Contractors who clear dumped munitions from coastal seabeds need a work-class ROV with two manipulator arms and a skid that carries a hopper. Divers can't stay at these depths, nor should they handle old shells. The vehicle must pick up shells, put them in the hopper, suck up small loose items, and come home if power is lost.

An integrator buys the vehicle and fits it out for one customer's site. It adds its own instruments and tools, and it already owns the launch gear, the umbilical and the surface supply. The pilot must feel how hard an arm pushes. If the control link fails, the arms must stop pushing at once. The crew must be able to exchange a failed thruster on deck.

| Need | Target or limit |
|---|---|
| Yearly volume | 12 |
| Depth | 300 m, seawater |
| Lift from one point, hopper full | 1.5 t |
| Size, arms stowed | 2.9 m long, 1.9 m wide, 2.1 m high |
| Each arm | 45 kg at full reach; reach at least 1.1 m from the shoulder |
| Largest munition | 155 mm across |
| Hopper load | 890 N |
| Buoyancy, hopper empty | 10 to 35 kg positive |
| Current to hold against, from any side | 0.75 m/s |
| Surface supply | 3000 V, 400 Hz, 45 kW |
| Umbilical | armoured, 20 mm; bend radius at least 300 mm |
| Launch latch | closes on a neck 80 mm across and 48 mm high |
| Tool handles | 19 mm bar |
| Suction line | 51 mm bore; keeps everything over 6 mm |
| Room for the integrator | 3 more instruments, 4 more powered tools |
| Price without surface gear | US$1.3 million |

---

**The 1.5 t lift sets the weight of everything**

The launch gear lifts 1.5 t and the hopper load is 91 kg of that, so the vehicle may weigh 1,409 kg. It must also float, so every heavy part costs foam as well. I choose the foam first. Closed-cell PVC sheet rated for 450 m weighs 320 kg/m³ with its glue lines, and I need 787 L of it: 252 kg. Glass spheres in epoxy, at about 460 kg/m³, would add 110 kg and break the lift limit.

The side frames are 30 mm polypropylene, which floats. Aluminium frames would need about 0.9 L of extra foam per kilogram. Plastic shouldn't hang from a hook, though, so a separate aluminium lift frame stands in a gap between the floats: two 15 mm plates bolted to two cross members of 40 x 70. If the lower member takes the whole lift, each side brings 7.35 kN, 208 mm from its end. That is 1.53 kNm on 32,700 mm³, or 47 MPa. Posts pass the load on to the side frames and their aluminium strips.

The stainless lift bullet has the latch's 80 mm neck. Its bore is the umbilical's bell mouth, with a radius of 300 mm. Its weakest section is across the bolt holes in its tongue: about 1,240 mm² remain, so 14.7 kN gives 12 MPa.

**Thrust without blowing on my own deck**

Four level thrusters at 45° give the same push ahead and sideways: 4 x 900 N x 0.71 = 2.5 kN. The side, about 2.3 x 1.7 m with a drag coefficient of 1.2, needs 1.35 kN at 0.75 m/s. Thrusters set square to the hull would leave only two for each direction, 1.8 kN before any losses.

Three more lift the vehicle. Upright ones forward would blow on the junction box and the valve pack, so I cant that pair by 30° and let them blow out through the side windows. That costs 13% of their lift. The aft one stands upright over a well in the deck. Together they give 2.46 kN in free water, and I estimate 2.1 kN after what stands in the jets. A full hopper and two loaded arms weigh 1.77 kN, less 0.22 kN of spare buoyancy.

**Arms that push hard, and yield**

Hydraulics suit the arms. A pressure-control valve makes force follow current, so the pilot's controller can return it. A solenoid valve on each arm's supply drops the pressure when telemetry fails. Geared electric joints would need force sensors and clutches to yield like that.

45 kg is 441 N, and the port hand grips 1.30 m from the shoulder. With an actuator in the elbow, the shoulder would carry all 573 Nm, plus that actuator. I keep the elbow's actuator on the turret and drive the forearm through a crank and a rod, as a parallelogram. The shoulder then carries 441 x 0.508 = 224 Nm of payload, and the elbow drive 441 x 0.80 = 353 Nm, or about 410 Nm with the forearm and hand.

A 42 mm rack piston at 207 bar pushes 28.7 kN on a 30 mm pitch radius: 860 Nm, 730 after friction. That leaves the elbow some 400 N at the hand to pull a shell out of sediment, though the wrist holds that only with the hand turned well down. A 32 mm piston would give 424 Nm, and leave next to nothing.

Azimuth, shoulder and elbow share this actuator. That is the price target at work: one design, 72 a year, with one set of jigs and spares. Housings are milled from 6061, because bearing and barrel seats need machining anyway and 72 a year don't pay for casting patterns. Racks live in oil and can be case-hardened steel. Pinions pass a seal into the sea, so they are hardened stainless. Taper roller bearings carry them, and a shim sets the preload.

The wrist has no room for racks, so pitch and yaw are vanes in chambers cut into the forearm and the wrist block. A vane 38 mm wide, from radius 15 to 33, gives 340 Nm, 290 after friction; pitch needs 441 x 0.519 = 229 Nm plus the hand, which brings less than 57 Nm even at the elbow. The oil lifts each vane cover with 70 kN, or 17.5 kN on each of four M10 screws: 300 MPa. These covers, the vane shafts, the elbow's crank and its rod are 17-4PH, bought aged and cut as sold.

Starboard gets intermeshing claws, which open 220 mm for shells. Port gets parallel fingers with a groove for 19 mm handles.

**Hopper and floats**

The hopper is welded from polyethylene sheet and slides 600 mm. Fully out, 365 mm of its lip stays in the slides. The cylinder pulls 1.5 kN at reduced pressure, against about 750 N needed.

Twelve vehicles a year don't pay for injection moulds or press tools. Frames and decks are routed sheet, brackets are cut plate, bent where needed, and beams are sawn bar. Float skins are rotomoulded, cut open, filled with cut foam and closed with a welded lid. Their bolt holes are drilled after moulding, so shrinkage doesn't move them. One skid float shape serves all six bays, turned over for the other side.

**Power, heat and lines**

A 30 kW transformer and a 15 kW hydraulic unit use the 45 kW. Seven thrusters at 22 Nm and 1500 rpm take 24 kW at their shafts.

The electronics share one pressure pod. At 300 m the sea presses with 3.0 MPa, which puts 25 MPa in the 14 mm wall at its ends. The thruster drivers shed 600 W through three blocks on gap pads: 1.6 mm at 5 W/mK over 0.024 m² costs 8 K. A screwed wedge presses the blocks into the bore and, slackened, lets the chassis draw out through the port window.

Thrusters, transformer, junction, sensor and valve boxes and the arms' gear cases are oil-filled, and three compensators hold them 0.5 bar over the sea. Each arm takes one lead, a pressure hose, a return and a drain; the port arm adds a camera lead. The lines hang in loops at the joints.

Instruments, pumps and valves are bought. The sensor box has 24 connectors, four of them free. The valve pack has 16 functions, twelve of them free. The front beam has nine 12 mm holes for tooling.

**Building and mending it**

The skid is welded and filled first. Beams, lift frame, decks, heavy units and pod follow, then the arms, the side frames, the trays with their thrusters, the cameras, the main floats and the guards. A thruster comes off with four screws and its two lines. The aft level pair sits low over the transformer and the power unit, and has only about 40 mm to drop before it must leave by the stern; that exchange is to be tested.

**What holds, and what doesn't yet**

- Yearly volume: suits these processes; only the float skins need moulds.
- Depth: to be tested. The foam is rated for 450 m and the pod's stress is low, but the pod needs a pressure test, and cameras, lamps and sonar must be ordered for 300 m. Seawater pits the pinions' 420 stainless; unless a soak test shows that the anodes protect it, the alloy must change.
- Lift: 1,409 + 91 = 1,500 kg, not shown even once drained, as there is no margin and the bought units' masses are estimates. Trapped mud or water would exceed it, and whatever the integrator adds must come off the hopper's load. So the vehicle must lose weight, starting with its 67 kg of trim lead and the foam that carries it; how much, and how heavy units and floats then keep it level and as stable as now, has to be worked out. The lift frame needs a proof load.
- Size: met, 2.62 x 1.67 x 1.90 m of 2.9 x 1.9 x 2.1 m, with the suction hose, guards and hoop.
- Arm load and reach: met by torque, but missed by the vehicle's balance, as told below; the reach is 1.26 m starboard and 1.30 m port. The elbow crank, whose spigot is only 4 mm thick at the hexagon's corners, is to be tested in a stall.
- 155 mm munition: the claws open wide enough, 220 mm; their hold is to be tested.
- Hopper load: met by the cylinder's force, 1.5 kN against 750 N; sliding under load is to be tested.
- Buoyancy: 22 kg of the 10 to 35 asked, but not shown until it is trimmed in a tank, as this is the small difference between 1,431 kg displaced and 1,409 kg of weight. With over 22 kg in the hopper and locked in the jaws together, it won't rise without power, and must be hauled up. That misses coming home: it needs a way to shed the load, or the buyer must say whether hauling will do.
- Current: to be tested. From a quarter only two level thrusters push, with 1.8 kN, and the drag that way has to be worked out.
- Supply: met, since the propellers should ask only 16 of each motor's 22 Nm, or 18 kW for all seven. With losses, the 24 V units and the power unit, that makes about 40 of 45 kW. At peak torque the thrusters would draw 34 kW, over the transformer's 30 kW, so the drivers' total must be limited.
- Latch, handles: met, with a neck of 80 x 48 mm and fingers cut for 19 mm bar.
- Umbilical radius: met in the bell mouth. Inside the frame, past the armour's socket, the core turns at only about 80 mm; missed unless the bare core allows that. Its way must be relaid at 300 mm, which may cost foam, or the umbilical's maker must confirm a smaller radius for the bare core.
- Suction: the 4.8 mm mesh meets its 6 mm limit; the bore is missed. The hose has 51 mm, but the nozzle 45 and the pump's inlet 42, and the way from the pump to the canisters measures only 51 to 54 outside. All of these must get 51 mm bores, with hose cuffs and holster to suit. The port arm's wrist also meets the hose when it swings outboard from where it parks, so the wider ends and the hose's way have to be worked out together.
- Integrator's room: met for connectors and valves, missed for supply: only about 1 A at 24 V and no video pair are left for the three instruments. The sensor box needs a third trunk with video pairs, which takes the fourth free connector. The pod needs a socket for it, as all are taken, and a larger 24 V converter; room has to be found for both.
- Force feel and stopping: to be tested with the controller. So far only the starboard one returns force; the port one must too.
- Price: not costed. The shared actuator, the sheet and plate parts and the single skid float shape serve it.

An arm without pressure goes limp and may drop its shell. A pilot-operated check valve must therefore lock each jaw's closing line; its place in the arm has to be worked out, and how long it holds past the swivel's seals is to be tested. The model that follows has none of the changes I call for here, and can't be released without them.

Some weak spots stay open. Roll gives 20 Nm, so a 45 kg shell must be gripped within 45 mm of its balance point, or the motor must be stronger. The wrist has about 0.8° of lost motion at each vane.

The centre of buoyancy lies 160 mm over the centre of mass. A shell at full reach, about 2.1 m ahead of the frame's middle, would tip the bow down some 23°. The vertical thrusters can take back only part of that, so heavy lifts belong close in. That falls short of 45 kg at full reach: weight must move down and foam up, or the buyer be asked if close lifts suffice. Floats must keep the umbilical within the bell mouth's 35° of upright.

design.py (build123d, millimetres) builds the pieces and their assembly, and ends with product, the parts list, where each made piece names the folder of its shop programs. Its other words: bodies: what moves as one, the first standing still; joins: how the copies of a body hold; joints: a tree, each at 0 in the pose drawn; loops: pins that close a linkage; couples: gears, screws, belts and cables; cables: drawn only; order: each copy with the way it comes from, and how far; show: about six seconds of the product at work; carries: the load of its use; yearly: how many are made in a year; spec: the ratings, loads, sizes and flows of such a product; drives: what moves each axis; tools: tool points with their payload. Part 1 of 6:

FILE: design.py
"""Work-class ROV for munitions recovery: seven thrusters, two seven-function hydraulic arms and a hopper skid."""
import functools
import math
from contextlib import contextmanager
from types import SimpleNamespace

from build123d import *


# ---------------------------------------------------------------- sizes: frame (x to port, y aft, z up)
HALF, SIDE_T, STRIP_T = 648, 30, 6
INNER = HALF - SIDE_T
NOSE, BOW, SEAM, AFT = -390, -60, 790, 1650
KEEL, DECK, TRAY, FLOAT_TOP, TOP = 390, 480, 1204, 1590, 1690
DECK_T, TRAY_T = 20, 25
WINDOW_Z, FORE_WINDOW, AFT_WINDOW = (515, 1135), (200, 725), (880, 1520)
VENT_AT, VENT_PITCH, VENT_WINDOW, VENT_COVER, VENT_COVER_T, VENT_BOLTS = (1220, 1328), (110, 44), (290, 230), (370, 310), 4, (165, 135)
STRIP_TOP, STRIP_SPLICE_Z, DECK_EDGE_YS = 492, 441, (1100, 1345, 1590)
BEAM_W, BEAM_H, FRONT_BEAM_W = 30, 70, 40
BEAM_YS, BEAM_TAPS, BEAM_END_Z = (40, 700, 880, 1270, 1630), (110, 470, 530), (408, 442)
BAR_W, BAR_T, BAR_YS, BAR_END, BAR_TAPS = 50, 25, (85, 712, 868, 1605), 13, (-250, 250)
BAR_Z = TRAY - TRAY_T - BAR_T
POST_W, POST_T, SPLICE_Y, SPLICE_ZS = 80, 20, 24, (560, 820, 1080, 1300, 1420, 1540, 1640)
CENTRE_W, LIFT_T, GAP = 40, 15, 45  # the lift frame stands in a gap between the floats
LIFT_BOLTS = [(s * x, z) for s in (-1, 1) for x, z in ((360, 425), (420, 425), (70, 1135))]
BULLET_D, BULLET_BOLT, BULLET_Z, LIFT_HEAD = 110, 37, 1612, 1650
ARMOUR_D, ARMOUR_L, ARMOUR_TOP, ARMOUR_MOUTH, UMBILICAL_WAY = 48, 90, -40, 44, 24  # resin socket after EN 13411-4
BELL_R, BELL_ANGLE, BELL_IN_SOCKET, BELL_LIP, BELL_D = 300, 35, 60, 10, 158  # the bell mouth begins where the resin ends, and bends the umbilical at 15 diameters
BULLET_NECK, BULLET_NECK_Z, LIFT_TOP = 80, (16, 64), 1791
FLOAT_FRONT, FLOAT_R, SKIN, FLOAT_BOLT_X, TUNNEL_D, TUNNEL_DRAFT = 10, 20, 4, 520, 320, 2
FORE_FLOAT_H, AFT_FLOAT_H = FLOAT_TOP - TRAY, 321  # the aft float's height trims the stern
FLOAT_PLAY, FLOAT_PAD, LINER_D, LINER_WALL, VENT_D = 8, 6, 20, 2, 10  # a moulding strays by 1 %
FLOAT_CROP = 20  # a skin is moulded so much deeper, and cut open to take its core
CAMERA_BAY, CAMERA_BAY_R = (100, 130, 200), 40  # in the fore float: half width, back and height
DECK_FLOAT, DECK_FLOAT_Z, DECK_FLOAT_BOLT = (420, 600, 467), 785, (120, 1000)  # its depth trims the bow
BELLY_FLOAT_H, BELLY_FLOAT_BOLTS = 61, [(s * x, y) for s in (-1, 1) for x, y in ((280, 130), (420, 570))]  # it lies under the fore deck, between two beams
LIGHT_BAR, BUMPER_H, BUMPER_D, BUMPER_Z = 60, 92, 62, 1652
BUMPER_BOLTS = [(x, 1675) for x in (-560, -380, -170, 170, 380, 560)] + [(x, 1643) for x in (-470, -280, -90, 90, 280, 470)]
HOOP_D, HOOP_FOOT, HOOP_TOP, HOOP_H, HOOP_R = 14, 235, 62, 203, 30
HOOP_HOLE = 16.5  # ISO 273 coarse: the bent hoop's span strays by 2
STOW_X, STOW_Y, STOW_Z, STOW_BOLT_YS, BROW_T, BROW_BOLTS = 396, (-138, 2), (1440, 1540), (-100, -35), 6, (430, 570)
LAMP_POST_X, LAMP_POST_T, LAMP_Y, LAMP_Z = 404, 20, -310, 1534
LAMP_L, LAMP_W, LAMP_D, LAMP_END, LAMP_SIDE, SKID_LAMP_X = 175, 64, 58, 16, (20, 55), 390
TUBE_D, TUBE_WALL, TUBE_R = 42, 4, 84
GUARD_X, GUARD_Y, GUARD_ROOT, GUARD_Z, FOOT_BOLT, GUARD_FOOT_T = 812, -205, 135, (432, 1220), 45, 12
POLE_D, POLE_WALL, POLE_Z, STRAP_ZS, STRAP_W, STRAP_T = 32, 2, (650, 1315), (790, 1060), 30, 1.5
HOOK_AT, BROW_POINT, BUFFER = (-70, 1520), (343, 1520), (45, 14, 20)
LOOP_HALF, LOOP_Y, LOOP_Z, LOOP_R, LOOP_FOOT_T, LOOP_BOLT, ROD_D, ROD_R = 120, -345, 434, 63, 15, 35, 20, 110

# ---------------------------------------------------------------- sizes: skid and hopper
SKID_X, SKID_TUBE, SKID_WALL, RUNNER_TIP, RUNNER_MITRE, SKID_BOLT_X, FRONT_BOLT = 601, 70, 4, -235, 20, 581, 21
SKID_YS, TIE, TIE_TOP = (-55, 500, 1055, 1610), 60, 65
FLOOD_D, FLOOD_FROM_END = 8, 12  # the skid's tubes flood and drain by a low hole, and vent by a high one
SKID_FLOAT_X, SKID_FLOAT_H, SKID_FLOAT_TONGUE, SKID_FLOAT_BOLTS = (466, 636), KEEL - 2 * SKID_TUBE - FLOAT_PAD, 54, (130, 425)
SLIDE_X, SLIDE_W, SLIDE_H, SLIDE_BOLT_X, CANISTER_X = 368, 60, 62, 408, 200
TRIM_BRICK, TRIM_BOLT_XS, TRIM_STACKS = (190, 70, 60), (SLIDE_BOLT_X, SLIDE_BOLT_X + 100), (5, 3)  # lead on the stern tie, more of it to starboard, against the suction gear
TRIM_X, TRIM_PLATE, TRIM_KEEPER_T, TRIM_KEEPER_BOLT = sum(TRIM_BOLT_XS) / 2, (170, 60, 6), 10, (35, 420)
SLIDE_PLAY = (3, 2)  # beside and over the hopper's lip, for the welded skid and the polyethylene's growth
HOPPER_NOSE, HOPPER_SHOULDER, HOPPER_BACK, HOPPER_HALF, HOPPER_ANGLE = -580, -110, 400, 365, 21
HOPPER_Z, HOPPER_TOP, HOPPER_T, HOPPER_FLOOR_T, HOPPER_LIP = 88, 385, 15, 20, 20
SCREEN, SCREEN_T, SCREEN_LEDGE = (385, 115), 2, 18
HOPPER_H = HOPPER_TOP - HOPPER_Z - HOPPER_FLOOR_T
NOSE_HALF = HOPPER_HALF - (HOPPER_SHOULDER - HOPPER_NOSE) * math.tan(math.radians(HOPPER_ANGLE))
CHEEK_L = (HOPPER_SHOULDER - HOPPER_NOSE) / math.cos(math.radians(HOPPER_ANGLE))
HOPPER_RANGE, RAM_Z, RAM_L, RAM_BRACKET_T, RAM_BOLT = (-480, 120), 140, 675, 15, 38

# ---------------------------------------------------------------- sizes: thrusters, pod and cameras
THRUSTER_D, STATOR_D, THRUSTER_L, CAP_T, CAP_BOLT_R, DUCT_BOLT_R = 120, 100, 200, 14, 55, 32
DUCT_D, DUCT_BORE, DUCT_Z, DUCT_SCREW_R, PROP_D, PROP_Z, BLADES, PROP_HEX = 298, 254, (210, 315), 141, 250, (230, 274), 3, 17
PROP_COLLAR_D, PROP_COLLAR_T = 44, 4
PROP_STEP = PROP_Z[0] - PROP_COLLAR_T
THRUSTER_Z, THRUSTER_X, THRUSTER_YS, VECTOR, SADDLE_AT = 990, 285, (150, 1550), 45, 105
FOOT_T, FOOT_BOLTS, FOOT_OFFSET, CONNECTOR_FLAT = 10, (45, 66), 68, 1.5
CANTED_AT, CANT, STRUT = (390, 535, 1240), 30, (100, 40)  # the fore pair of vertical thrusters blows out through the side windows
UPRIGHT_Y, WELL = 1230, (150, 80, 1095, 1400)  # the aft one blows through a well in the deck: half widths before and behind the beam, and its ends
TUNNELS = [(-CANTED_AT[0], CANTED_AT[1]), CANTED_AT[:2], (0, UPRIGHT_Y)]
SADDLE = dict(bore=THRUSTER_D, wall=12, thick=25, reach=TRAY - TRAY_T - FOOT_T - THRUSTER_Z, base=104, screw=8, foot=10, feet=18, deep=20)
SADDLE_FACE = [(s * 38, -165) for s in (-1, 1)]
POD_D, POD_BORE, POD_L, POD_CAP_T, POD_Y, POD_BOLT_R, CRADLE_X = 220, 190, 680, 25, 1000, 102.5, 200  # its chassis draws out through the port window
CRADLE = dict(bore=POD_D, wall=14, thick=25, reach=155, base=200, screw=8, foot=10, feet=80, deep=23)
CHASSIS_T, CHASSIS_W, CHASSIS_L, CHASSIS_FOOT, UNIT_FLANGE = 4, 189, 580, 40, 4.5
BOARD, BOARD_T, BOARD_HOLES, BOARD_AT, BOARD_LIFT = (127, 108), 1.6, (58, 48.5), (100, 245), 10
BOARD_PLUGS = {"supply": (-55, 31), "link": (57, 30), "valves": (9, -47), "angles": (29, 48)}
CHASSIS_HOLES, CHASSIS_HOLE_Y = (150, 290), 80  # for leads
POD_UNITS = {"Multiplexer": (1, 395, 130, 130, 45), "Heading sensor": (1, 500, 50, 60, 25), "Thruster drivers": (-1, 190, 300, 130, 52), "Converter": (-1, 450, 150, 110, 45),
             "Signal plug": (1, 562, 30, 120, 68), "Power plug": (-1, 562, 30, 100, 60)}  # side, place, length, width, height
BRIDGE_L, BRIDGE_W, BRIDGE_AT, BRIDGE_BOLT, GAP_PAD, GAP_PAD_SET = 80, 100, (120, 205, 290), 22, 2, 1.6
BRIDGE_SHOULDER, BRIDGE_FLOAT = 12, 0.5  # the bridges slide on shoulder screws
RAMP_LEGS, RAMP_LEG, RAMP_W, RAMP_Z, RAMP_START, RAMP_SLOPE = (172.5, 319), 12, 20, (36, 54, 91), (186, 76), 20  # heights: under and over its beam, and of its lug
WEDGE_X, WEDGE_SCREW_Z = (194, 238), 83
SHOE_AT, SHOE_T, SHOE_H, SHOE_BACK, SHOE_NOTCH, SHOE_BOLT, SHOE_FOOT, SHOE_PLAY = 536, 12, 100, 72, 84, 64, 6, 0.2
POD_PLUGS = [(x, y) for y in (-58, 64) for x in (-45, -15, 15, 45)]
LID_SOCKETS = {"Connector": POD_PLUGS[:3], "Arm connector": POD_PLUGS[4:5], "Thruster connector": POD_PLUGS[3:4] + POD_PLUGS[5:]}
END_SOCKETS = {"Connector": POD_PLUGS[1:3], "Fibre connector": POD_PLUGS[3:4], "Thruster connector": POD_PLUGS[4:7], "Arm connector": POD_PLUGS[7:]}
END_PLUGS, POWER_PLUG, POWER_THREAD, POWER_PLUG_L = POD_PLUGS[1:], (-58, -40), (24, 1.5), 80
CONNECTOR_L, EARTH_ROOT, EARTH_COLLAR, EARTH_POST, EARTH_TAP, LUG_T, LUG_D, LUG_L = 42, 12, 5, 14, 15, 2, 7, 28
EARTH_BAR, TANK_EARTH, PUMP_EARTH = [(x, 156, 100) for x in (-60, -20, 20, 60)], (-221, -80, 200), (40, 0, 291)  # bosses of junction box, transformer and power unit
POD_EARTH, FRAME_EARTH = (72, 0), (-300, 700)
INSTRUMENT_D = 90
CLAMP = dict(bore=INSTRUMENT_D, wall=7, thick=16, reach=55, base=66, screw=5, foot=6, feet=25, deep=12)
HOLSTER = dict(wall=5, thick=30, reach=70, mouth=45, feet=20)
SHELF_W, SHELF_T, SHELF_Y, SHELF_BOLT = 134, 15, (-228, 110), 45
TILT_Y, TILT_W, TILT_D, TILT_H, TILT_BOLTS, TILT_FLANGE, TILT_HUB = -250, 112, 110, 160, (45, 40), 81, 22
BRACKET_W, BRACKET_T, BRACKET_H, BRACKET_Y, BRACKET_R = 146, 6, 82, (-63, 70), 9
PAN_Y, PAN_H, PAN_BOX, PAN_BOLT, YOKE_T, YOKE_DROP, YOKE_Y = -45, 110, (134, 150), 25, 10, 210, -50
SONAR_Y, SONAR_Z, SONAR_CLAMPS, SONAR_PLATE_T, BEACON_X, BEACON_Z = -372, 1377, (1405, 1475), 8, -25, 1505
PUMP_AT, PUMP_SLOPE, PUMP_BRACKET_T, NOZZLE_AT, NOZZLE_SLOPE = (730, -400, 500), 32, 12, (730, -400, 730), 8
HOSE_D, HOSE_BORE, HOSE_PITCH, HOSE_CUFF, HOSE_R, HOSE_RUNS, HOSE_BEND = 66, 51, 14, 55, 170, (130, 405), (-915, 500)

# ---------------------------------------------------------------- sizes: arms
ARM_X, ARM_Y, MOUNT_T = 500, -190, 30
MOUNT_FRONT, MOUNT_REAR = 71, 30  # half the spacing of the mount's screws
BASE, BASE_H, BASE_BACK, BASE_BOLT, FACE_T = 176, 95, 12, 75, 15
TURRET_L, TURRET_W, TURRET_H, TURRET_BOLTS, WEB_BOLTS = 110, 96, 90, [(x, z) for x in (-44, 44) for z in (35, 77)], [(44, 104), (44, 156)]
TURRET_FLOOR, TURRET_DOWELS, HOUSING_DOWELS = 16, [(-44, 56), (44, 56)], [(-44, 8), (44, 8)]
SLEW_D, SLEW_NECK, SLEW_T, SLEW_WASHER, SLEW_PLAY, SLEW_H, SLEW_DOWEL, SLEW_SCREW_Z = 136, 103, 10, 2, 0.05, 22, 28, 16
KEEPER_BOLTS = [(60, -56), (60, 56), (-86, -56), (-86, 0), (-86, 56)]
SHOULDER_H, UPPER_L, FORE_L, WRIST_L = 274, 508, 280, 135
UPPER_W, UPPER_D, UPPER_WALL, UPPER_HOLES = 94, 90, 8, (95, 180, 265, 350)
FLOOR_END, FOLD_STOP_X, FOLD_STOP_DEPTH, FOLD_STOP_HALF = 430, 432, 7, 36.5  # a vee across the end of the upper arm's floor, on whose flank the folded forearm lands
SLANT = 35  # of the shoulder and elbow actuators
VALVE_BOX, VALVE_BOX_AT, MANIFOLD_T, COVER_H, GASKET_T, GASKET_SET, PLUG_Y, DRAIN_Y = (170, 120), (50, -112), 24, 68, 1.5, 1.2, 35, -22
VALVES, VALVE_SCREW, BOX_BOLT, LID_BOLT, GALLERIES, SERVICE = (-51, -17, 17, 51), 24, 38, (75, 50), (-2, 16), (8.5, -13)
CASE_LINE_Y = 12  # the covers' ports for the arm's own drain line
CRANK_R, CRANK_LEAD, CRANK_PIN, LINK_Z, LINK_T, LINK_PIN = 60, 160, 24, 9, 15, 20  # the elbow's parallelogram
ROD_WAY, CHANNEL_X, CHANNEL_LEG = (-3.5, 25.5), (90, 400), 13
MODULE, TEETH, BACKLASH, RACK_GAPS = 3, 20, 0.06, 14  # rack and pinion each give half of the mesh's play
PITCH_R = MODULE * TEETH / 2
PISTON_D, RACK_HALF, RACK_FLAT, RACK_SEAL, RACK_Y, RACK_Z = 42, 92, 76, 86, -38, 46
HOUSING_X, HOUSING_Y, HOUSING_H, BARREL_IN, BARREL_L, BARREL_HEAD, TIE_BOLT = 54, (-70, 47), 90, 33, 117, 62, 23
BARREL_FLOOR, BARREL_NECK, BARREL_SEAT, FACE_WIDTH = BARREL_L - 10, BARREL_L - 22, 50, 36
HOUSING_BOLTS, COVER_BOLT, COVER_T = [(-40, 32), (40, 32), (-22, -57), (22, -57)], 29, 8
SHIM_T, CASE_DRAIN, POT_D = 0.5, 24.5, 32
SHAFT_D, SHAFT_HEX, SHAFT_OUT, HUB_L, HUB_D, HUB_BOLT, HUB_DOWEL = 40, 32, 16, 22, 45, 24, 33
SHAFT_HEX_PLAY, VANE_HEX_PLAY = 0.1, 0.08  # across flats, between a milled hexagon and its broached hub
CONE_SEAT, CUP_SEAT, CUP_WAY, CUP_W = SHAFT_D + 0.015, 67.94, 68.04, 15  # tapered roller bearing 32008 on an m5 seat: the lower cup is tight, the shimmed one slides
SEAL_TRACK, SEAL_SEAT, SEAL_SEAT_L = 38, 52, 8  # the lower cone passes clear over the seal's track
PISTON_GROOVE, PISTON_RING_W = (PISTON_D - 7.5, 3.2), 3  # root and width to ISO 7425-1
DOG_D, DOG_L, DOG_SCREW_L, BONDED_T = 5.5, 3, 10, 1  # the shell's screw ends 2 short of the rack when its head is tight
RACK_D, SHELL_BORE, SHELL_L = PISTON_D - 0.2, PISTON_D - 0.16, 2 * BARREL_IN - 1  # the rack runs on its shell, clear of the barrels
VANE_R, VANE_HUB, VANE_W, VANE_T, VANE_SHAFT, VANE_HEX = 33, 15, 38, 12, 25, 21
VANE_SEAT, VANE_SPIGOT, VANE_RELIEF, VANE_BUSH, VANE_LAND, VANE_SLOT = 70, 6, 0.2, 8, VANE_SHAFT + 0.1, 7
VANE_STOP, VANE_BLEND, VANE_PORT, VANE_HALF, VANE_SEAL_T = 55, 8.5, 6, VANE_W / 2 - 0.06, 5
TIP_SLOT, END_SLOT, HUB_SLOT, ROTARY_GROOVE = 4, 2.5, 2.4, (VANE_LAND - 4.9, 2.2)  # depths of the vane's seal slots; its trunnions' grooves
WRIST_W, NOSE_L, NOSE_H, NOSE_BOLT, PLATE_T, PLATE_BOLT, NECK = 72, 42, 40, (30.5, 28.5), 12, (75, 21), 58
FORK = WRIST_W / 2 + 1  # inner face of the wrist plates
HAND_W, HAND_END, MOTOR_AT, ROLL_BEARINGS, ROLL_CAP_T, ROLL_BOLT = 90, 205, 78, (131, 191), 8, (36, 28)
ROLL_SEAT, ROLL_BEARING_W, MOTOR_D, MOTOR_MOUTH, PORT_PAD, SWIVEL_GROOVE = 62, 12, 50, 57, 6, (47.5, 3.2)  # ball bearing 6908; rotary seals to ISO 7425-2
MOTOR_PORTS, JAW_PORTS, ROLL_DRAIN, MOTOR_SEALS, SWIVEL_SEALS, SPINDLE_D, TANG = (97, 113), (153, 181), 129, (89, 105, 121), (148.6, 167, 185.4), 40.01, 8
SWIVEL_DRAIN, SWIVEL_DRAIN_R, ROLL_SEAL, ROLL_SEAL_LIP = 2.5, 26.6, (45, 55, 5), 2
MOTOR_BOLT, MOTOR_NIPPLE, LEAD_WAY, LEAD_SLOT = 15, (7, 6), 11, 12  # the roll sensor's lead leaves the motor on its axis
RING_GROOVE, RING_T = 39, 0.8  # the groove bears 13 kN
JAW_AT, JAW_PIVOT, JAW_Y, JAW_TAIL, JAW_SWING, FINGER_SHUT, JAW_GAP, JAW_BOLT = 224, 267, 36, 24, 24.5, 21, 55, (26, 12)
JAW_FLOOR, JAW_BORE, JAW_ROD, CLAW_T, KNUCKLE_L, KNUCKLE_LEAD, JAW_OFFSET = JAW_PORTS[0] - 1 - JAW_AT, 32, 16, 10, 70, 9, (-6, 27)
GLAND_L, GLAND_FLANGE, ROD_SEAL, JAW_PISTON_L = JAW_AT - JAW_PORTS[1] - 1, 38, -9, 9  # at both stops the piston's ring stays 1.1 short of the port
ROD_THREAD, ROD_PITCH, ROD_END, CROSSHEAD_BACK, PISTON_BACK = 14, 1.5, 14.5, -32, (sum(JAW_PORTS) - JAW_PISTON_L) / 2 - JAW_PIVOT
ROD_FLATS, ROD_FLATS_L = 14, 6  # for a spanner; with the rod drawn in they end 1.5 short of its seal
CRANK_RANGE = (-105, 75)  # slopes of the forearm that the elbow actuator's stroke allows, so a lowered arm can't fold right up
RANGES = dict(azimuth=(-90, 90), shoulder=(-30, 90), elbow=(-130, -20), pitch=(-50, 50), yaw=(-52.5, 52.5), roll=(-170, 170))
POSES = {"starboard": dict(x=-ARM_X, azimuth=0, shoulder=90, elbow=-130, pitch=-50, yaw=0, roll=0, jaw=-JAW_SWING, shut=JAW_SWING, grip=85),
         "port": dict(x=ARM_X, azimuth=-6, shoulder=10, elbow=-37, pitch=-50, yaw=0, roll=0, jaw=8, shut=FINGER_SHUT, grip=117)}

# ---------------------------------------------------------------- materials, looks and standard sizes
ALU, SHEET_ALU, STAINLESS, GEAR_STEEL, BRONZE = "aluminium 6061-T6", "aluminium 5052-H32", "stainless steel 316", "case-hardening steel 16MnCr5", "phosphor bronze"
STRONG = "stainless steel 17-4PH"  # shafts, hubs, pins and rods of the arms; it is bought aged to H1150, and cut as sold
MARINE_STEEL = "stainless steel 420"
WHITE, GREY, BLACK, YELLOW, BLUE = "#e4e4d8 plastic", "#8d918c plastic", "#2b2c2f plastic", "#efc400 plastic", "#1f3f8f plastic"
ARM_GREY, DARK, BRIGHT, STEEL, RUBBER, GLASS = "#45463f anodised", "#1d1e21 anodised", "aluminium", "stainless steel", "black rubber", "#27323a plastic"
PITCH = {3: 0.5, 4: 0.7, 5: 0.8, 6: 1, 8: 1.25, 10: 1.5, 12: 1.75, 16: 2}
CLEAR = {3: 3.4, 4: 4.5, 5: 5.5, 6: 6.6, 8: 9, 10: 11, 12: 13.5, 16: 17.5}
HEAD = {3: 5.5, 4: 7, 5: 8.5, 6: 10, 8: 13, 10: 16, 12: 18, 16: 24}
KEY = {3: 2.5, 4: 3, 5: 4, 6: 5, 8: 6, 10: 8, 12: 10, 16: 14}
PORT, PORT_PITCH, PORT_DEPTH, BANJO_THREAD = 10, 1, 8, 6.5  # oil ports M10 x 1, DIN 3852
RETURN_PORT, RETURN_PITCH, RETURN_THREAD, RETURN_BORE, ADAPTER_L = 14, 1.5, 10, 8, 26  # return ports M14 x 1.5, DIN 3852
OVERSIZE, DOWEL_OVER, PIN_PLAY = 0.08, 0.03, 0.08  # seals, bushes and pins are sold oversize; holes that turn on a pin are reamed wider
BUSH_OVER, DOWEL_SLIP = 0.05, 0.05  # a bush closes by what it is oversize; a dowel is tight in one piece and slips into the other
FOAM_DENSITY = 0.32e-3  # grams a cubic millimetre: sheets of 310 kg/m3 (such as Divinycell HCP 70), and their glue lines
CORE_GAP = 0.5  # a core is pared to a push fit in its skin, whose size strays; it is drawn this far inside it
EDGE_BREAK = 0.3  # of cut edges that the deck crew handles
INSERT_D, INSERT_HEAD, INSERT_HEAD_T = {5: 7, 10: 16, 12: 18}, 30, 3
O, X, Y, Z = Vector(0, 0, 0), Vector(1, 0, 0), Vector(0, 1, 0), Vector(0, 0, 1)
ADD, CUT, KEEP = Mode.ADD, Mode.SUBTRACT, Mode.INTERSECT
BOTH = (-1, 1)
PIECES, MAKERS = {}, {}


def made(name, material, finish, **more):
    """Enters a piece that the shop makes in the list of pieces."""
    def enter(maker):
        PIECES[name] = dict(folder=maker.__name__.removeprefix("make_"), material=material, finish=finish, **more)
        MAKERS[name] = functools.cache(maker)
        return MAKERS[name]
    return enter


def bought(name, sold_as, finish=None, **more):
    """Enters a standard part or a unit that is sold as such."""
    def enter(maker):
        PIECES[name] = dict(bought=sold_as, **({"finish": finish} if finish else {}), **more)
        MAKERS[name] = functools.cache(maker)
        return MAKERS[name]
    return enter


# ---------------------------------------------------------------- sketches and features
def polar(r, degrees):
    return r * math.cos(math.radians(degrees)), r * math.sin(math.radians(degrees))


def corners(x, y):
    return [(a * x, b * y) for a in BOTH for b in BOTH]


def circle_of(r, count, first=45):
    return [polar(r, first + 360 * k / count) for k in range(count)]


def level(points, z):
    return [(x, y, z) for x, y in points]


def closed(bends):
    """The face inside a ring of (start, middle, end) bends, joined by straight lines."""
    edges = []
    for (a, m, b), (following, _, _) in zip(bends, bends[1:] + bends[:1]):
        if (b - a).length > 1e-6:
            edges.append(Edge.make_three_point_arc(a, m, b) if m else Edge.make_line(a, b))
        if (following - b).length > 1e-6:
            edges.append(Edge.make_line(b, following))
    return Face(Wire(edges))


def outline(*points):
    """A face through corners (x, y, size): a positive size rounds the corner, a negative one chamfers it."""
    spots, bends = [Vector(*p[:2]) for p in points], []
    for k, p in enumerate(spots):
        size = points[k][2] if len(points[k]) > 2 else 0
        a, b = (spots[k - 1] - p).normalized(), (spots[(k + 1) % len(spots)] - p).normalized()
        half = math.radians(a.get_angle(b)) / 2
        reach = size / math.tan(half) if size > 0 else -size
        bends.append((p + a * reach, p + (a + b).normalized() * (size / math.sin(half) - size) if size > 0 else None, p + b * reach))
    return closed(bends)


def belt(*wheels):
    """The face inside a belt that runs anticlockwise round circles (x, y, r); a negative r bends it inward."""
    ways = []
    for a, b in zip(wheels, wheels[1:] + wheels[:1]):
        span = math.hypot(b[0] - a[0], b[1] - a[1])
        ways.append(math.degrees(math.atan2(b[1] - a[1], b[0] - a[0]) - math.acos((a[2] - b[2]) / span)))
    bends = []
    for (x, y, r), start, end in zip(wheels, ways[-1:] + ways[:-1], ways):
        turn = (end - start) % 360 - (360 if r < 0 else 0)
        bends.append(tuple(Vector(x, y) + Vector(*polar(r, start + turn * f)) for f in (0, 0.5, 1)))
    return closed(bends)


def rectangle(x0, x1, y0, y1, r=0):
    return outline((x0, y0, r), (x1, y0, r), (x1, y1, r), (x0, y1, r))


def centred(w, h, r=0):
    return rectangle(-w / 2, w / 2, -h / 2, h / 2, r)


def disc(d, x=0, y=0):
    return Face(Wire.make_circle(d / 2, Plane((x, y, 0))))


def hexagon(flats):
    return outline(*circle_of(flats / math.sqrt(3), 6, 0))


def prism(sketch, start, end, axis=Z, mode=ADD):
    """Extrudes a sketch along an axis; its two coordinates are the other two axes, in their order."""
    plane = Plane.XY if axis is Z else Plane.XZ if axis is Y else Plane.YZ
    faces = sketch if isinstance(sketch, list) else [sketch]
    extrude([Pos(axis * start) * (plane * face) for face in faces], end - start, dir=axis, mode=mode)


def spun(*profile, at=Location(), mode=ADD):
    """Revolves a profile of (radius, z) corners about the z axis of a place."""
    revolve(at * (Plane.XZ * outline(*profile)), Axis.Z.located(at), mode=mode)


def facing(point, side, x=None):
    """The place at a point whose z looks toward a side."""
    return Plane(Vector(point), x_dir=x, z_dir=side).location


def sink(profile, side, points):
    """Cuts a round hollow of (radius, depth) corners into a face at each point."""
    tool = Solid.revolve(Plane.XZ * outline((0, 0), *[(p[0], -p[1], *p[2:]) for p in profile], (0, -profile[-1][1])), 360, Axis.Z)
    add([facing(p, side) * tool for p in points], mode=CUT)


def holes(d, depth, side, points):
    sink([(d / 2, 0), (d / 2, depth)], side, points)


def seats(d, depth, side, points, lead=0.5):
    """Bores that take a bearing, bush, spigot or pin, with a lead-in."""
    sink([(d / 2 + lead, 0), (d / 2, lead), (d / 2, depth)], side, points)


def clear(m, depth, side, points):
    holes(CLEAR[m], depth, side, points)


def tapped(m, depth, side, points, pitch=None):
    """Blind threads, drilled two pitches deeper."""
    pitch = pitch or PITCH[m]
    core = round(m - pitch + 0.01, 1)
    sink([(m / 2, 0), (m / 2, depth), (core / 2, depth), (core / 2, depth + 2 * pitch)], side, points)


def countersunk(m, depth, side, points):
    sink([(1.12 * m, 0), (CLEAR[m] / 2, 1.12 * m - CLEAR[m] / 2), (CLEAR[m] / 2, depth)], side, points)


def counterbored(m, head, depth, side, points):
    wide = math.ceil(HEAD[m] + 1)
    sink([(wide / 2, 0), (wide / 2, head), (CLEAR[m] / 2, head), (CLEAR[m] / 2, depth)], side, points)


def insert_seats(m, depth, side, points):
    """Holes through a plastic panel for headed inserts, whose heads lie flush on that side."""
    sink([(INSERT_HEAD / 2 + 0.5, 0), (INSERT_HEAD / 2 + 0.5, INSERT_HEAD_T), (INSERT_D[m] / 2, INSERT_HEAD_T), (INSERT_D[m] / 2, depth)], side, points)


def hexagon_end(flats, play, start, end):
    """A shaft's drive hexagon along z, with a lead-in of 30 degrees at its end."""
    prism(hexagon(flats - play), *sorted((start, end)))
    r, back = flats / 2 - 1, math.copysign(1, start - end)
    spun((r, end), (r + 6, end), (r + 6, end + back * 6 * math.tan(math.radians(30))), mode=CUT)


def hexagon_socket(flats, mouth, length):
    """A broached hexagon along z, with a lead-in at its lower end."""
    prism(hexagon(flats), mouth, mouth + length, mode=CUT)
    sink([(flats / 2 + 0.8, 0), (flats / 2 - 0.2, 1)], -Z, [(0, 0, mouth)])


def break_ends(part, axis):
    """Rounds over both saw cuts of a length of stock."""
    faces = part.faces().sort_by(axis)
    fillet(faces[0].edges() + faces[-1].edges(), EDGE_BREAK)


def threads(m, depth, side, points, male=False, pitch=None):
    return [{"male": male, "d": m, "pitch": pitch or PITCH[m], "from": list(Vector(p)), "to": list(Vector(p) - side * depth)} for p in points]


def groove(outside, inside, z, width):
    """The corners of a seal's groove in a profile that runs toward +z; diameters."""
    return (outside / 2, z - width / 2), (inside / 2, z - width / 2), (inside / 2, z + width / 2), (outside / 2, z + width / 2)


# ---------------------------------------------------------------- standard parts
def make_screw(kind, m, length):
    tip = min(0.6, 0.12 * m)
    shank = (0, -length), (m / 2, -length, -tip)
    with BuildPart() as part:
        if kind == "Cap screw":
            spun(*shank, (m / 2, 0), (HEAD[m] / 2, 0), (HEAD[m] / 2, m, -0.09 * m), (0, m))
            prism(hexagon(KEY[m]), 0.45 * m, m, mode=CUT)
        elif kind == "Button screw":
            spun(*shank, (m / 2, 0), (0.875 * m, 0), (0.875 * m, 0.1 * m), (0.7 * m, 0.36 * m), (0.4 * m, 0.55 * m), (0, 0.55 * m))
            prism(hexagon(0.6 * m), 0.15 * m, m, mode=CUT)
        elif kind == "Sunk screw":
            spun(*shank, (m / 2, -0.62 * m), (1.12 * m, 0), (0, 0))
            prism(hexagon(0.62 * m), -0.4 * m, 0, mode=CUT)
        elif kind == "Bolt":
            spun(*shank, (m / 2, 0), (0, 0))
            prism(hexagon(HEAD[m]), 0, 0.63 * m)
        else:
            spun(*shank, (m / 2, 0), (0, 0))
            if kind == "Set screw":
                prism(hexagon(m / 2), -0.5 * m, 0, mode=CUT)
    return part.part


def make_nut(m):
    high = {8: 6.8, 10: 8.4, 12: 10.8, 16: 14.8}[m]
    with BuildPart() as part:
        prism(hexagon(HEAD[m]), 0, high)
        spun((0, high), (0.47 * HEAD[m], high), (0.4 * HEAD[m], high + 0.3 * m), (0, high + 0.3 * m))
        holes(m, 2 * m, -Z, [O])
    return part.part


def make_ring(bore, outside, width, edge=0.3):
    with BuildPart() as part:
        spun((bore / 2, 0, -edge), (outside / 2, 0, -edge), (outside / 2, width, -edge), (bore / 2, width, -edge))
    return part.part


def make_o_ring(bore, cord):
    with BuildPart() as part:
        Torus((bore + cord) / 2, cord / 2)
    return part.part


def make_dowel(d, length):
    with BuildPart() as part:
        spun((0, 0), ((d + DOWEL_OVER) / 2, 0, -1), ((d + DOWEL_OVER) / 2, length, -1), (0, length))
    return part.part


def make_insert(m, length, headed):
    r = (INSERT_D[m] + OVERSIZE) / 2
    head = [(r, -INSERT_HEAD_T), (INSERT_HEAD / 2, -INSERT_HEAD_T), (INSERT_HEAD / 2, 0)] if headed else [(r, 0)]
    with BuildPart() as part:
        spun((m / 2, 0), (m / 2, -length), (r, -length, -0.5), *head)
    return part.part


def standard(name, sold_as, maker, *sizes, finish=None, **more):
    if name not in PIECES:
        bought(name, sold_as, finish, **more)(functools.partial(maker, *sizes))
    return name


def screw(kind, m, length):
    """All screws are A4-80 and go in with thread locker; those that bear on plastic are drawn to 2 kN only."""
    norm = {"Cap screw": "ISO4762", "Button screw": "ISO7380", "Sunk screw": "ISO10642", "Bolt": "ISO4017", "Set screw": "ISO4026"}[kind]
    return standard(f"{kind} M{m}x{length}", f"{norm} M{m}x{length}", make_screw, kind, m, length, finish=STEEL, material=STAINLESS)


def nut(m):
    return standard(f"Lock nut M{m}", f"ISO7040 M{m}", make_nut, m, finish=STEEL, material=STAINLESS)


def stud(m, length):
    return standard(f"Stud M{m}x{length}", f"ROD M{m}x{length}", make_screw, "Stud", m, length, finish=STEEL, material=STAINLESS)


def washer(m, outside, thick):
    return standard(f"Washer {m}x{outside}", f"plain washer A4 {CLEAR[m]} x {outside} x {thick}", make_ring, CLEAR[m], outside, thick, finish=STEEL, material=STAINLESS)


def insert(m, length, headed=True):
    """A headed one goes in from the panel's far side: its head takes the pull, and the screw is drawn tight on its end, metal on metal."""
    kind = "headed knurled press-in" if headed else "knurled heat-set"
    return standard(f"Insert M{m}x{length}", f"{kind} threaded insert for plastics, A4, M{m} x {length}", make_insert, m, length, headed, finish=STEEL, material=STAINLESS, threads=threads(m, length, Z, [O]))


def dowel(d, length):
    return standard(f"Dowel {d}x{length}", f"hardened press-fit dowel pin, 17-4PH H900, {d} x {length}", make_dowel, d, length, finish=STEEL, material=STAINLESS)


def o_ring(bore, cord):
    return standard(f"O ring {bore}x{cord}", f"ORING {bore}x{cord}", make_o_ring, bore, cord, finish=RUBBER, material="rubber NBR")


def lip_seal(bore, outside, width, kind="shaft seal NBR for 10 bar"):
    """Its lip is drawn free, inside the shaft."""
    return standard(f"Shaft seal {bore}x{outside}", f"{kind}, {bore} x {outside} x {width}", make_ring, bore - 0.8, outside + OVERSIZE, width, finish=RUBBER, material="rubber NBR")


def bush(bore, outside, width, play=0.04):
    """Play is what is left once it is pressed in."""
    return standard(f"Bush {bore}x{outside}", f"plain composite bush {bore} x {outside} x {width}", make_ring, bore + BUSH_OVER + play, outside + BUSH_OVER, width, finish="#c9b98a plastic", material="acetal (POM)")


def thrust_washer(bore, outside, thick, play=0):
    """Of the same composite as the bushes."""
    return standard(f"Thrust washer {bore}x{outside}", f"plain composite thrust washer {bore} x {outside} x {thick}", make_ring, bore + 0.2, outside, thick - play, 0, finish=BLACK, material="acetal (POM)")


def ball_bearing(number, bore, outside, width, split, grams=None):
    sold = f"open stainless ball bearing {number}, {bore} x {outside} x {width}" if grams else f"BEARING {number}"
    more = dict(finish=STEEL, grams=grams / 2) if grams else {}
    return (standard(f"Bearing {number} outer", sold, make_ring, split + 0.6, outside, width, **more),
            standard(f"Bearing {number} inner", sold, make_ring, bore, split, width, **more))


BANJO_H = 14


@bought("Oil elbow", "hydraulic banjo elbow 10 to 37 degree flare, with captive sealing rings", STEEL, material=STAINLESS, grams=14)
def make_oil_elbow():
    """It is held in its direction while its bolt is driven from above."""
    with BuildPart() as part:
        prism(disc(15), 0, BANJO_H)
        prism(disc(8, 0, 9), 0, 13, X)
        holes(PORT + 0.2, BANJO_H, -Z, [O])
        holes(4, 13, X, [(13, 0, 9)])
    return part.part


@bought("Banjo bolt", "hollow banjo bolt M10 x 1 with hexagon socket", STEEL, material=STAINLESS, grams=14, threads=threads(PORT, BANJO_THREAD, Z, [O], True, PORT_PITCH))
def make_banjo_bolt():
    with BuildPart() as part:
        spun((2, -BANJO_THREAD), (PORT / 2, -BANJO_THREAD, -0.6), (PORT / 2, 6), (4, 7), (4, 11), (PORT / 2, 12), (PORT / 2, BANJO_H), (7, BANJO_H), (7, BANJO_H + 3, -0.5), (0, BANJO_H + 3), (0, 11), (2, 11))
        prism(hexagon(5), BANJO_H - 1, BANJO_H + 3, mode=CUT)
        holes(3, PORT, X, [(PORT / 2, 0, 9)])
    return part.part


@bought("Oil plug", "hydraulic plug M10 x 1 with sealing ring", STEEL, material=STAINLESS, threads=threads(PORT, 7, Z, [O], True, PORT_PITCH))
def make_oil_plug():
    with BuildPart() as part:
        spun((0, -7), (PORT / 2, -7, -0.6), (PORT / 2, 0), (7, 0), (7, 3, -0.5), (0, 3))
        prism(hexagon(5), -2, 3, mode=CUT)
    return part.part


@bought("Return adapter", "straight hydraulic adapter M14 x 1.5 to 37 degree flare, bore 8, with sealing ring", STEEL, material=STAINLESS, threads=threads(RETURN_PORT, RETURN_THREAD, Z, [O], True, RETURN_PITCH))
def make_return_adapter():  # an arm's 13 L/min pass it at 4.3 m/s, and lose 0.1 bar
    r, bore = RETURN_PORT / 2, RETURN_BORE / 2
    with BuildPart() as part:
        spun((0, -RETURN_THREAD), (r, -RETURN_THREAD, -0.9), (r, 0), (9.5, 0), (9.5, 3), (r, 3), (r, ADAPTER_L - 3), (bore + 0.7, ADAPTER_L), (0, ADAPTER_L))
        prism(hexagon(17), 3, 11)
        holes(RETURN_BORE, ADAPTER_L + RETURN_THREAD, Z, [(0, 0, ADAPTER_L)])
    return part.part


@bought("Return plug", "hydraulic plug M14 x 1.5 with sealing ring", STEEL, material=STAINLESS, threads=threads(RETURN_PORT, RETURN_THREAD, Z, [O], True, RETURN_PITCH))
def make_return_plug():
    with BuildPart() as part:
        spun((0, -RETURN_THREAD), (RETURN_PORT / 2, -RETURN_THREAD, -0.9), (RETURN_PORT / 2, 0), (9.5, 0), (9.5, 4, -0.5), (0, 4))
        prism(hexagon(6), -2, 4, mode=CUT)
    return part.part


@bought("Bleed screw", "hydraulic bleed screw M5 with sealing ring, A4", STEEL, material=STAINLESS, threads=threads(5, 5.5, Z, [O], True))
def make_bleed_screw():
    with BuildPart() as part:
        spun((0, -5.5), (2.5, -5.5, -0.4), (2.5, 0), (5, 0), (5, 2.5, -0.8), (0, 2.5))
        prism(hexagon(3), 0.5, 2.5, mode=CUT)
    return part.part


CONNECTORS = {"Connector": ("keyed wet-mate bulkhead connector M16, 12 contacts for 24 V and data", 21, RUBBER, 80),
              "Arm connector": ("keyed wet-mate bulkhead connector M16, 25 signal contacts", 23, RUBBER, 90),
              "Thruster connector": ("keyed wet-mate bulkhead connector M16, 1000 V 15 A, three phases, earth and five Hall contacts", 27, RUBBER, 110),
              "Fibre connector": ("keyed dry-mate optical bulkhead connector M16, four single-mode fibres, 60 bar open-faced", 18, STEEL, 90)}  # across the sleeve, finish, grams: no plug fits another kind's socket


def make_connector(sleeve):
    r = sleeve / 2
    with BuildPart() as part:
        spun((0, -10), (8, -10, -0.8), (8, 0), (8, 6), (r - 1.5, 6), (r - 1.5, 12), (r, 12), (r, 30, -1), (7, 30), (5, CONNECTOR_L), (0, CONNECTOR_L))
        prism(hexagon(max(21, sleeve - 2)), 0, 6)
    return part.part


for connector_name, (sold, connector_sleeve, connector_finish, connector_grams) in CONNECTORS.items():
    standard(connector_name, sold + ", with its plug and locking sleeve", make_connector, connector_sleeve, finish=connector_finish, material=STAINLESS, grams=connector_grams, threads=threads(16, 10, Z, [O], True))


@bought("Earth stud", "earth stud M8 with hexagon collar, A4", STEEL, material=STAINLESS, threads=threads(8, EARTH_ROOT, Z, [O], True) + threads(8, EARTH_POST, Z, [(0, 0, EARTH_COLLAR + EARTH_POST)], True))
def make_earth_stud():  # its collar bears on bare metal, and is sealed over; it holds nothing but its strap
    with BuildPart() as part:
        spun((0, -EARTH_ROOT), (4, -EARTH_ROOT, -0.6), (4, EARTH_COLLAR + EARTH_POST, -0.6), (0, EARTH_COLLAR + EARTH_POST))
        prism(hexagon(17), 0, EARTH_COLLAR)
    return part.part


@bought("Earth lug", "tinned copper ring terminal M8 for 10 mm2", "zinc steel", material="copper")
def make_earth_lug():
    with BuildPart() as part:
        prism(belt((0, 0, 8), (LUG_L - 12, 0, 2)), 0, LUG_T)
        prism(disc(LUG_D, 0, LUG_D / 2 - 0.5), LUG_L - 14, LUG_L, X)
        holes(8.4, LUG_T, -Z, [O])
    return part.part


@bought("Rivet nut", "blind rivet nut M10, A4, small countersunk head, for a 13 hole", STEEL, material=STAINLESS, set=True, threads=threads(10, 13, Z, [(0, 0, -9)]))
def make_rivet_nut():
    with BuildPart() as part:
        spun((5.2, 0), (7, 0), (6.5, -0.5), (6.5, -SKID_WALL), (8.5, -SKID_WALL), (8.5, -SKID_WALL - 2.5, -1), (6.5, -SKID_WALL - 2.5), (6.5, -22), (5, -22), (5, -9), (5.2, -9))
    return part.part


@bought("Anode", "zinc disc anode 60 x 16", "zinc steel", material="zinc", grams=280)
def make_anode():
    with BuildPart() as part:
        spun((5.5, 0), (30, 0), (27, 16, 4), (9, 16), (9, 6), (5.5, 6))
    return part.part


# ================================================================ arms: the rack-and-pinion actuator of azimuth, shoulder and elbow
TIE_BOLTS = [(RACK_Y + y, RACK_Z + z) for y, z in corners(TIE_BOLT, TIE_BOLT)]
TAPER_BEARING = "tapered roller bearing 32008, 40 x 68 x 19"


@made("Actuator housing", ALU, ARM_GREY)
def make_actuator_housing():
    with BuildPart() as part:
        prism(rectangle(-HOUSING_X, HOUSING_X, *HOUSING_Y, 4), 0, HOUSING_H)
        seats(CUP_WAY, HOUSING_H - 8 - CUP_W, Z, [(0, 0, HOUSING_H)])
        sink([(CUP_SEAT / 2, 0), (CUP_SEAT / 2, CUP_W), (30, CUP_W), (30, CUP_W + 1.5)], Z, [(0, 0, 8 + CUP_W)])  # the lower cup, with room under it for a puller
        seats(SEAL_SEAT, SEAL_SEAT_L, -Z, [O])  # shaft seal
        for s in BOTH:
            seats(BARREL_SEAT, HOUSING_X, X * s, [(s * HOUSING_X, RACK_Y, RACK_Z)])
            tapped(8, 16.5, X * s, [(s * HOUSING_X, y, z) for y, z in TIE_BOLTS])
        tapped(10, 18, -Z, level(HOUSING_BOLTS, 0))
        seats(10, 12, -Z, level(HOUSING_DOWELS, 0))
        holes(8, 9, -Y, [(0, HOUSING_Y[0], RACK_Z)])  # a screw keeps the rack's shell from turning
        tapped(6, 12, Z, level(corners(COVER_BOLT, COVER_BOLT), HOUSING_H))
    return part.part


@made("Actuator cover", ALU, ARM_GREY)
def make_actuator_cover():
    d = CUP_SEAT
    with BuildPart() as part:
        spun((8, -4), (30.5, -4), (30.5, SHIM_T - 6), (d / 2, SHIM_T - 6, -0.5), *groove(d, 65, -2.6, 2.7), (d / 2, 0), (47, 0), (47, COVER_T, -1), (8, COVER_T))
        clear(6, COVER_T, Z, level(corners(COVER_BOLT, COVER_BOLT), COVER_T))
        holes(PORT, COVER_T + 4, Z, [(0, CASE_DRAIN, COVER_T)])  # the gear case drains to the valve cover
    return part.part


@made("Barrel", ALU, BRIGHT)
def make_barrel():
    spigot, d = HOUSING_X - BARREL_IN, BARREL_SEAT - 0.04
    with BuildPart() as part:
        spun((PISTON_D / 2, 0, -1), (d / 2, 0, -0.5), *groove(d, BARREL_SEAT - 3, 11, 2.7), (d / 2, spigot), (28, spigot), (28, BARREL_NECK), (41, BARREL_NECK), (41, BARREL_L),
             (PORT / 2, BARREL_L), (PORT / 2, BARREL_FLOOR), (PISTON_D / 2, BARREL_FLOOR))
        prism(centred(BARREL_HEAD, BARREL_HEAD), 0, BARREL_L, mode=KEEP)
        clear(8, BARREL_L - BARREL_NECK, Z, level(corners(TIE_BOLT, TIE_BOLT), BARREL_L))
    return part.part


@made("Rack shell", BRONZE, "bronze")
def make_rack_shell():  # it backs the mesh between the barrels: 10.4 kN, 20 MPa at its loaded end
    r, half = BARREL_SEAT / 2 - 0.01, SHELL_L / 2
    with BuildPart() as part:
        spun((SHELL_BORE / 2, -half, -1), (r, -half, -0.5), (r, half, -0.5), (SHELL_BORE / 2, half, -1))
        prism(rectangle(-r - 1, r + 1, 2, r + 1), -half, half, mode=CUT)
        holes(DOG_D + 0.2, 6, -Y, [(0, -r, 0)])
    return part.part


@bought("Dog screw", "socket head cap screw M8 x 10 with dog point, A4", STEEL, material=STAINLESS, threads=threads(8, DOG_SCREW_L - DOG_L, Z, [O], True))
def make_dog_screw():  # it keys the rack's shell; its head seats on a bonded seal
    with BuildPart() as part:
        add(make_screw("Cap screw", 8, DOG_SCREW_L - DOG_L))
        spun((0, -DOG_SCREW_L), (DOG_D / 2, -DOG_SCREW_L, -0.3), (DOG_D / 2, 0), (0, 0))
    return part.part


@made("Rack piston", GEAR_STEEL, "steel")
def make_rack_piston():
    d, line, step, lean = RACK_D, -RACK_Y - PITCH_R, math.pi * MODULE, math.tan(math.radians(20))
    root, tip = (step + 2 * BACKLASH) / 4 - 1.25 * MODULE * lean, (step + 2 * BACKLASH) / 4 + 1.5 * MODULE * lean
    with BuildPart() as part:
        spun((0, -RACK_HALF), (d / 2, -RACK_HALF, -1), *[p for s in BOTH for p in groove(d, PISTON_GROOVE[0], s * RACK_SEAL, PISTON_GROOVE[1])], (d / 2, RACK_HALF, -1), (0, RACK_HALF))
        prism(rectangle(line + MODULE, d, -RACK_FLAT, RACK_FLAT), -d, d, X, CUT)
        gaps = [(k - (RACK_GAPS - 1) / 2) * step for k in range(RACK_GAPS)]
        prism([outline((line - 1.25 * MODULE, z - root), (line + 1.5 * MODULE, z - tip), (line + 1.5 * MODULE, z + tip), (line - 1.25 * MODULE, z + root)) for z in gaps], -d, d, X, CUT)
    return part.part


def gear_face():
    """Involute teeth of 20 degrees, with a gap on the x axis."""
    base, root, tip = PITCH_R * math.cos(math.radians(20)), PITCH_R - 1.25 * MODULE, PITCH_R + MODULE
    involute = lambda r: math.degrees(math.sqrt(max(r * r / base ** 2 - 1, 0)) - math.acos(min(base / r, 1)))
    half = lambda r: 90 / TEETH - math.degrees(BACKLASH / 2 / PITCH_R) + involute(PITCH_R) - involute(r)
    radii, edges = [base + (tip - base) * f for f in (0, 0.15, 0.4, 0.7, 1)], []
    for k in range(TEETH):
        mid = (k + 0.5) * 360 / TEETH
        for s in BOTH:
            edges += [Edge.make_spline([Vector(*polar(r, mid + s * half(r))) for r in radii]), Edge.make_line(polar(root, mid + s * half(base)), polar(base, mid + s * half(base)))]
        edges.append(Edge.make_three_point_arc(*[polar(tip, mid + s * half(tip)) for s in (-1, 0, 1)]))
        edges.append(Edge.make_three_point_arc(*[polar(root, a) for a in (mid + half(base), mid + 180 / TEETH, mid + 360 / TEETH - half(base))]))
    return Face(Wire(edges))

@made("Pinion shaft", MARINE_STEEL, STEEL)
def make_pinion_shaft():
    r, track, end = CONE_SEAT / 2, SEAL_TRACK / 2, -SHAFT_OUT - HUB_L + 0.5
    with BuildPart() as part:
        spun((0, -SHAFT_OUT), (track - 0.4, -SHAFT_OUT), (track, 1 - SHAFT_OUT), (track, SEAL_SEAT_L), (r - 0.4, SEAL_SEAT_L), (r, SEAL_SEAT_L + 1),
             (r, 27), (24, 27), (24, 65), (r, 65), (r, 84, -0.5), (0, 84))
        prism(gear_face(), RACK_Z - FACE_WIDTH / 2, RACK_Z + FACE_WIDTH / 2)
        hexagon_end(SHAFT_HEX, SHAFT_HEX_PLAY, -SHAFT_OUT, end)
        tapped(10, 22, -Z, [(0, 0, end)])
        holes(6, 12, Z, [(0, 0, 84)])
    return part.part


@bought("Taper bearing cup", TAPER_BEARING, STEEL, grams=100)
def make_taper_bearing_cup():
    with BuildPart() as part:
        spun((26.5, 0), (34, 0, -0.6), (34, 15, -0.3), (30.5, 15))
    return part.part


@bought("Taper bearing cone", TAPER_BEARING, STEEL, grams=170)
def make_taper_bearing_cone():
    with BuildPart() as part:
        spun((20, 1, -0.5), (26.5, 1), (30.5, 16), (25, 19), (20, 19, -0.6))
    return part.part


@bought("Piston seal", f"piston seal, PTFE ring on an NBR energiser, {PISTON_D} x {PISTON_GROOVE[0]} x {PISTON_GROOVE[1]}", RUBBER, material="rubber NBR")
def make_piston_seal():
    """It is drawn free, into the barrel's wall."""
    root, back, lip, half = PISTON_GROOVE[0] / 2, PISTON_D / 2 - 1.3, PISTON_D / 2 + 0.5, PISTON_RING_W / 2
    with BuildPart() as part:
        spun((root, -1, -0.4), (back, -1), (back, -half), (lip, -half, -0.6), (lip, half, -0.6), (back, half), (back, 1), (root, 1, -0.4))
    return part.part


standard("Bearing shim", "laminated shim 61 x 67.6 x 0.5, peeled to set the preload", make_ring, 61, 67.6, SHIM_T, 0, finish=STEEL, material=STAINLESS)
standard("Bonded seal", "bonded sealing washer M8", make_ring, 8.7, 14, BONDED_T, 0, finish=STEEL, material=STAINLESS)
POT = "subsea rotary potentiometer 5 kOhm, M16 nose"


@bought("Potentiometer case", POT, STEEL, grams=110, threads=threads(16, 10, Z, [O], True))
def make_potentiometer_case():
    with BuildPart() as part:
        spun((3.05, -10), (8, -10, -0.8), (8, 0), (POT_D / 2, 0), (POT_D / 2, 20, 4), (0, 20), (0, 10.2), (3.05, 10.2))
    return part.part


@bought("Potentiometer shaft", POT, STEEL, grams=10)
def make_potentiometer_shaft():
    with BuildPart() as part:
        spun((0, -24), (2.98, -24, -0.5), (2.98, 10), (0, 10))
    return part.part


HUB_DOWELS = [(s * HUB_DOWEL, 0) for s in BOTH]


@made("Drive hub", STRONG, STEEL)
def make_drive_hub():  # its two dowels pass the shoulder's 815 Nm into the arm's wall, at 130 MPa
    b = HUB_BOLT
    with BuildPart() as part:
        prism(disc(HUB_D - 0.04), 0, UPPER_WALL)
        prism(belt((HUB_DOWEL, 0, 11), (b, b, 8), (-b, b, 8), (-HUB_DOWEL, 0, 11), (-b, -b, 8), (b, -b, 8)), UPPER_WALL, HUB_L)
        hexagon_socket(SHAFT_HEX, 0, HUB_L)
        holes(8, HUB_L, Z, level(corners(b, b), HUB_L))
        holes(12, HUB_L, Z, level(HUB_DOWELS, HUB_L))
    return part.part


# ================================================================ arms: base and turret (x ahead, z up)
BASE_BOLTS = [(x - BASE_BACK, y) for x, y in corners(BASE_BOLT, BASE_BOLT)]
MOUNT_BOLTS = [(ARM_Y - BOW + FRONT_BEAM_W / 2, s * MOUNT_FRONT) for s in BOTH], [(ARM_Y - BEAM_YS[0], s * MOUNT_REAR) for s in BOTH]
MOUNT_ANODE = (-170, 0)


def slanted(along, up):
    """A point of the shoulder actuators' sloping frame, on a cheek."""
    (a, b), (c, d) = polar(along, -SLANT), polar(up, 90 - SLANT)
    return a + c, b + d + SHOULDER_H


@made("Arm mount", ALU, BRIGHT)
def make_arm_mount():
    with BuildPart() as part:
        prism(outline((-250, -58, 10), (-130, -105, 30), (82, -105, 15), (82, 105, 15), (-130, 105, 30), (-250, 58, 10)), -MOUNT_T, 0)
        prism([belt(*[(MOUNT_BOLTS[0][0][0], s * y, 12) for y in (97, 120)]) for s in BOTH], -MOUNT_T, 0, mode=CUT)  # clear of the skid's screws
        prism(rectangle(-74, 52, -60, 60, 12), -MOUNT_T, 0, mode=CUT)
        countersunk(12, MOUNT_T, -Z, level(BASE_BOLTS, -MOUNT_T))
        clear(12, MOUNT_T, Z, level(MOUNT_BOLTS[0], 0))
        clear(10, MOUNT_T, Z, level(MOUNT_BOLTS[1], 0))
        tapped(10, 18, Z, [(*MOUNT_ANODE, 0)])
        clear(8, MOUNT_T, Z, [(MOUNT_BOLTS[0][0][0], s * (ARM_X - SKID_LAMP_X - LAMP_SIDE[1]), 0) for s in BOTH])  # a key reaches the lamp's screws, which stay captive
    return part.part


@made("Arm base", ALU, DARK)
def make_arm_base():
    with BuildPart() as part:
        prism(Pos(-BASE_BACK, 0) * centred(BASE, BASE, -6), 0, BASE_H)
        prism([rectangle(-74, 52, -60, 60, 11), rectangle(-74, -2, -BASE, BASE)], 0, BASE_H - FACE_T, mode=CUT)
        prism(disc(24, HOUSING_Y[0] - 1), 0, BASE_H - FACE_T - RACK_Z + 10, mode=CUT)  # for the head of the actuator's dog screw
        holes(SHAFT_D + 4, FACE_T, Z, [(0, 0, BASE_H)])
        countersunk(10, FACE_T, Z, [(y, x, BASE_H) for x, y in HOUSING_BOLTS])
        holes(10 + DOWEL_SLIP, FACE_T, Z, [(y, x, BASE_H) for x, y in HOUSING_DOWELS])
        tapped(10, 20, Z, level(KEEPER_BOLTS, BASE_H))
        tapped(12, 24, -Z, level(BASE_BOLTS, 0))  # square four-bolt flange
    return part.part


SLEW_FOOT = SLEW_WASHER - 1  # the turret's frame lies 1 over the base


@made("Slew hub", STAINLESS, STEEL)
def make_slew_hub():
    """Its flange turns between two thrust washers, which bear the arm's overturning 815 Nm at 5 MPa; the hexagon floats, and only drives it."""
    rim, neck, top = SLEW_D / 2, SLEW_NECK / 2, SLEW_FOOT + SLEW_T
    with BuildPart() as part:
        spun((0, SLEW_FOOT), (rim, SLEW_FOOT, -0.5), (rim, top, -0.5), (neck, top, 0.4), (neck, SLEW_H, -0.5), (0, SLEW_H))
        hexagon_socket(SHAFT_HEX, SLEW_FOOT, SLEW_H)
        holes(10, SLEW_H, Z, level(corners(HUB_BOLT, HUB_BOLT), SLEW_H))
        seats(12, SLEW_H, Z, [(s * SLEW_DOWEL, 0, SLEW_H) for s in BOTH])
        sink([(CLEAR[8] / 2, 0), (CLEAR[8] / 2, 16), (4, 16), (4, neck - 10)], -Y, [(0, -neck, SLEW_SCREW_Z)])  # a set screw takes up the hexagon's play
    return part.part


@made("Slew keeper", ALU, DARK)
def make_slew_keeper():
    room = SLEW_T + 2 * SLEW_WASHER + SLEW_PLAY
    with BuildPart() as part:
        prism(Pos(-BASE_BACK, 0) * centred(BASE, BASE, -6), 0, SLEW_H)
        sink([(SLEW_D / 2 + 0.5, 0), (SLEW_D / 2 + 0.5, room), (SLEW_NECK / 2 + 0.5, room), (SLEW_NECK / 2 + 0.5, SLEW_H)], -Z, [O])
        countersunk(10, SLEW_H, Z, level(KEEPER_BOLTS, SLEW_H))
    return part.part


@made("Turret", ALU, DARK)
def make_turret():
    floor = SLEW_H + TURRET_FLOOR
    with BuildPart() as part:
        prism(centred(TURRET_L, TURRET_W), SLEW_H, TURRET_H)
        prism(centred(70, 70, 11), floor, TURRET_H, mode=CUT)
        clear(10, TURRET_FLOOR, Z, level(corners(HUB_BOLT, HUB_BOLT), floor))
        holes(12 + DOWEL_SLIP, TURRET_FLOOR, Z, [(0, s * SLEW_DOWEL, floor) for s in BOTH])
        holes(10, TURRET_W, Y, [(x, TURRET_W / 2, z) for x, z in TURRET_DOWELS])  # both cheeks' dowels lie in one reamed hole
        holes(6, TURRET_L / 2 - 30, -X, [(-TURRET_L / 2, 0, floor + 4)])  # drain
        for s in BOTH:
            tapped(10, 18, Y * s, [(x, s * TURRET_W / 2, z) for x, z in TURRET_BOLTS])
    return part.part


@made("Turret web", ALU, DARK)
def make_turret_web():
    with BuildPart() as part:
        prism(rectangle(33, TURRET_L / 2, TURRET_H + 1, 178), -TURRET_W / 2, TURRET_W / 2, Y)
        holes(36, 22, X, [(TURRET_L / 2, 0, 130)])
        for s in BOTH:
            tapped(10, 18, Y * s, [(x, s * TURRET_W / 2, z) for x, z in WEB_BOLTS])
    return part.part
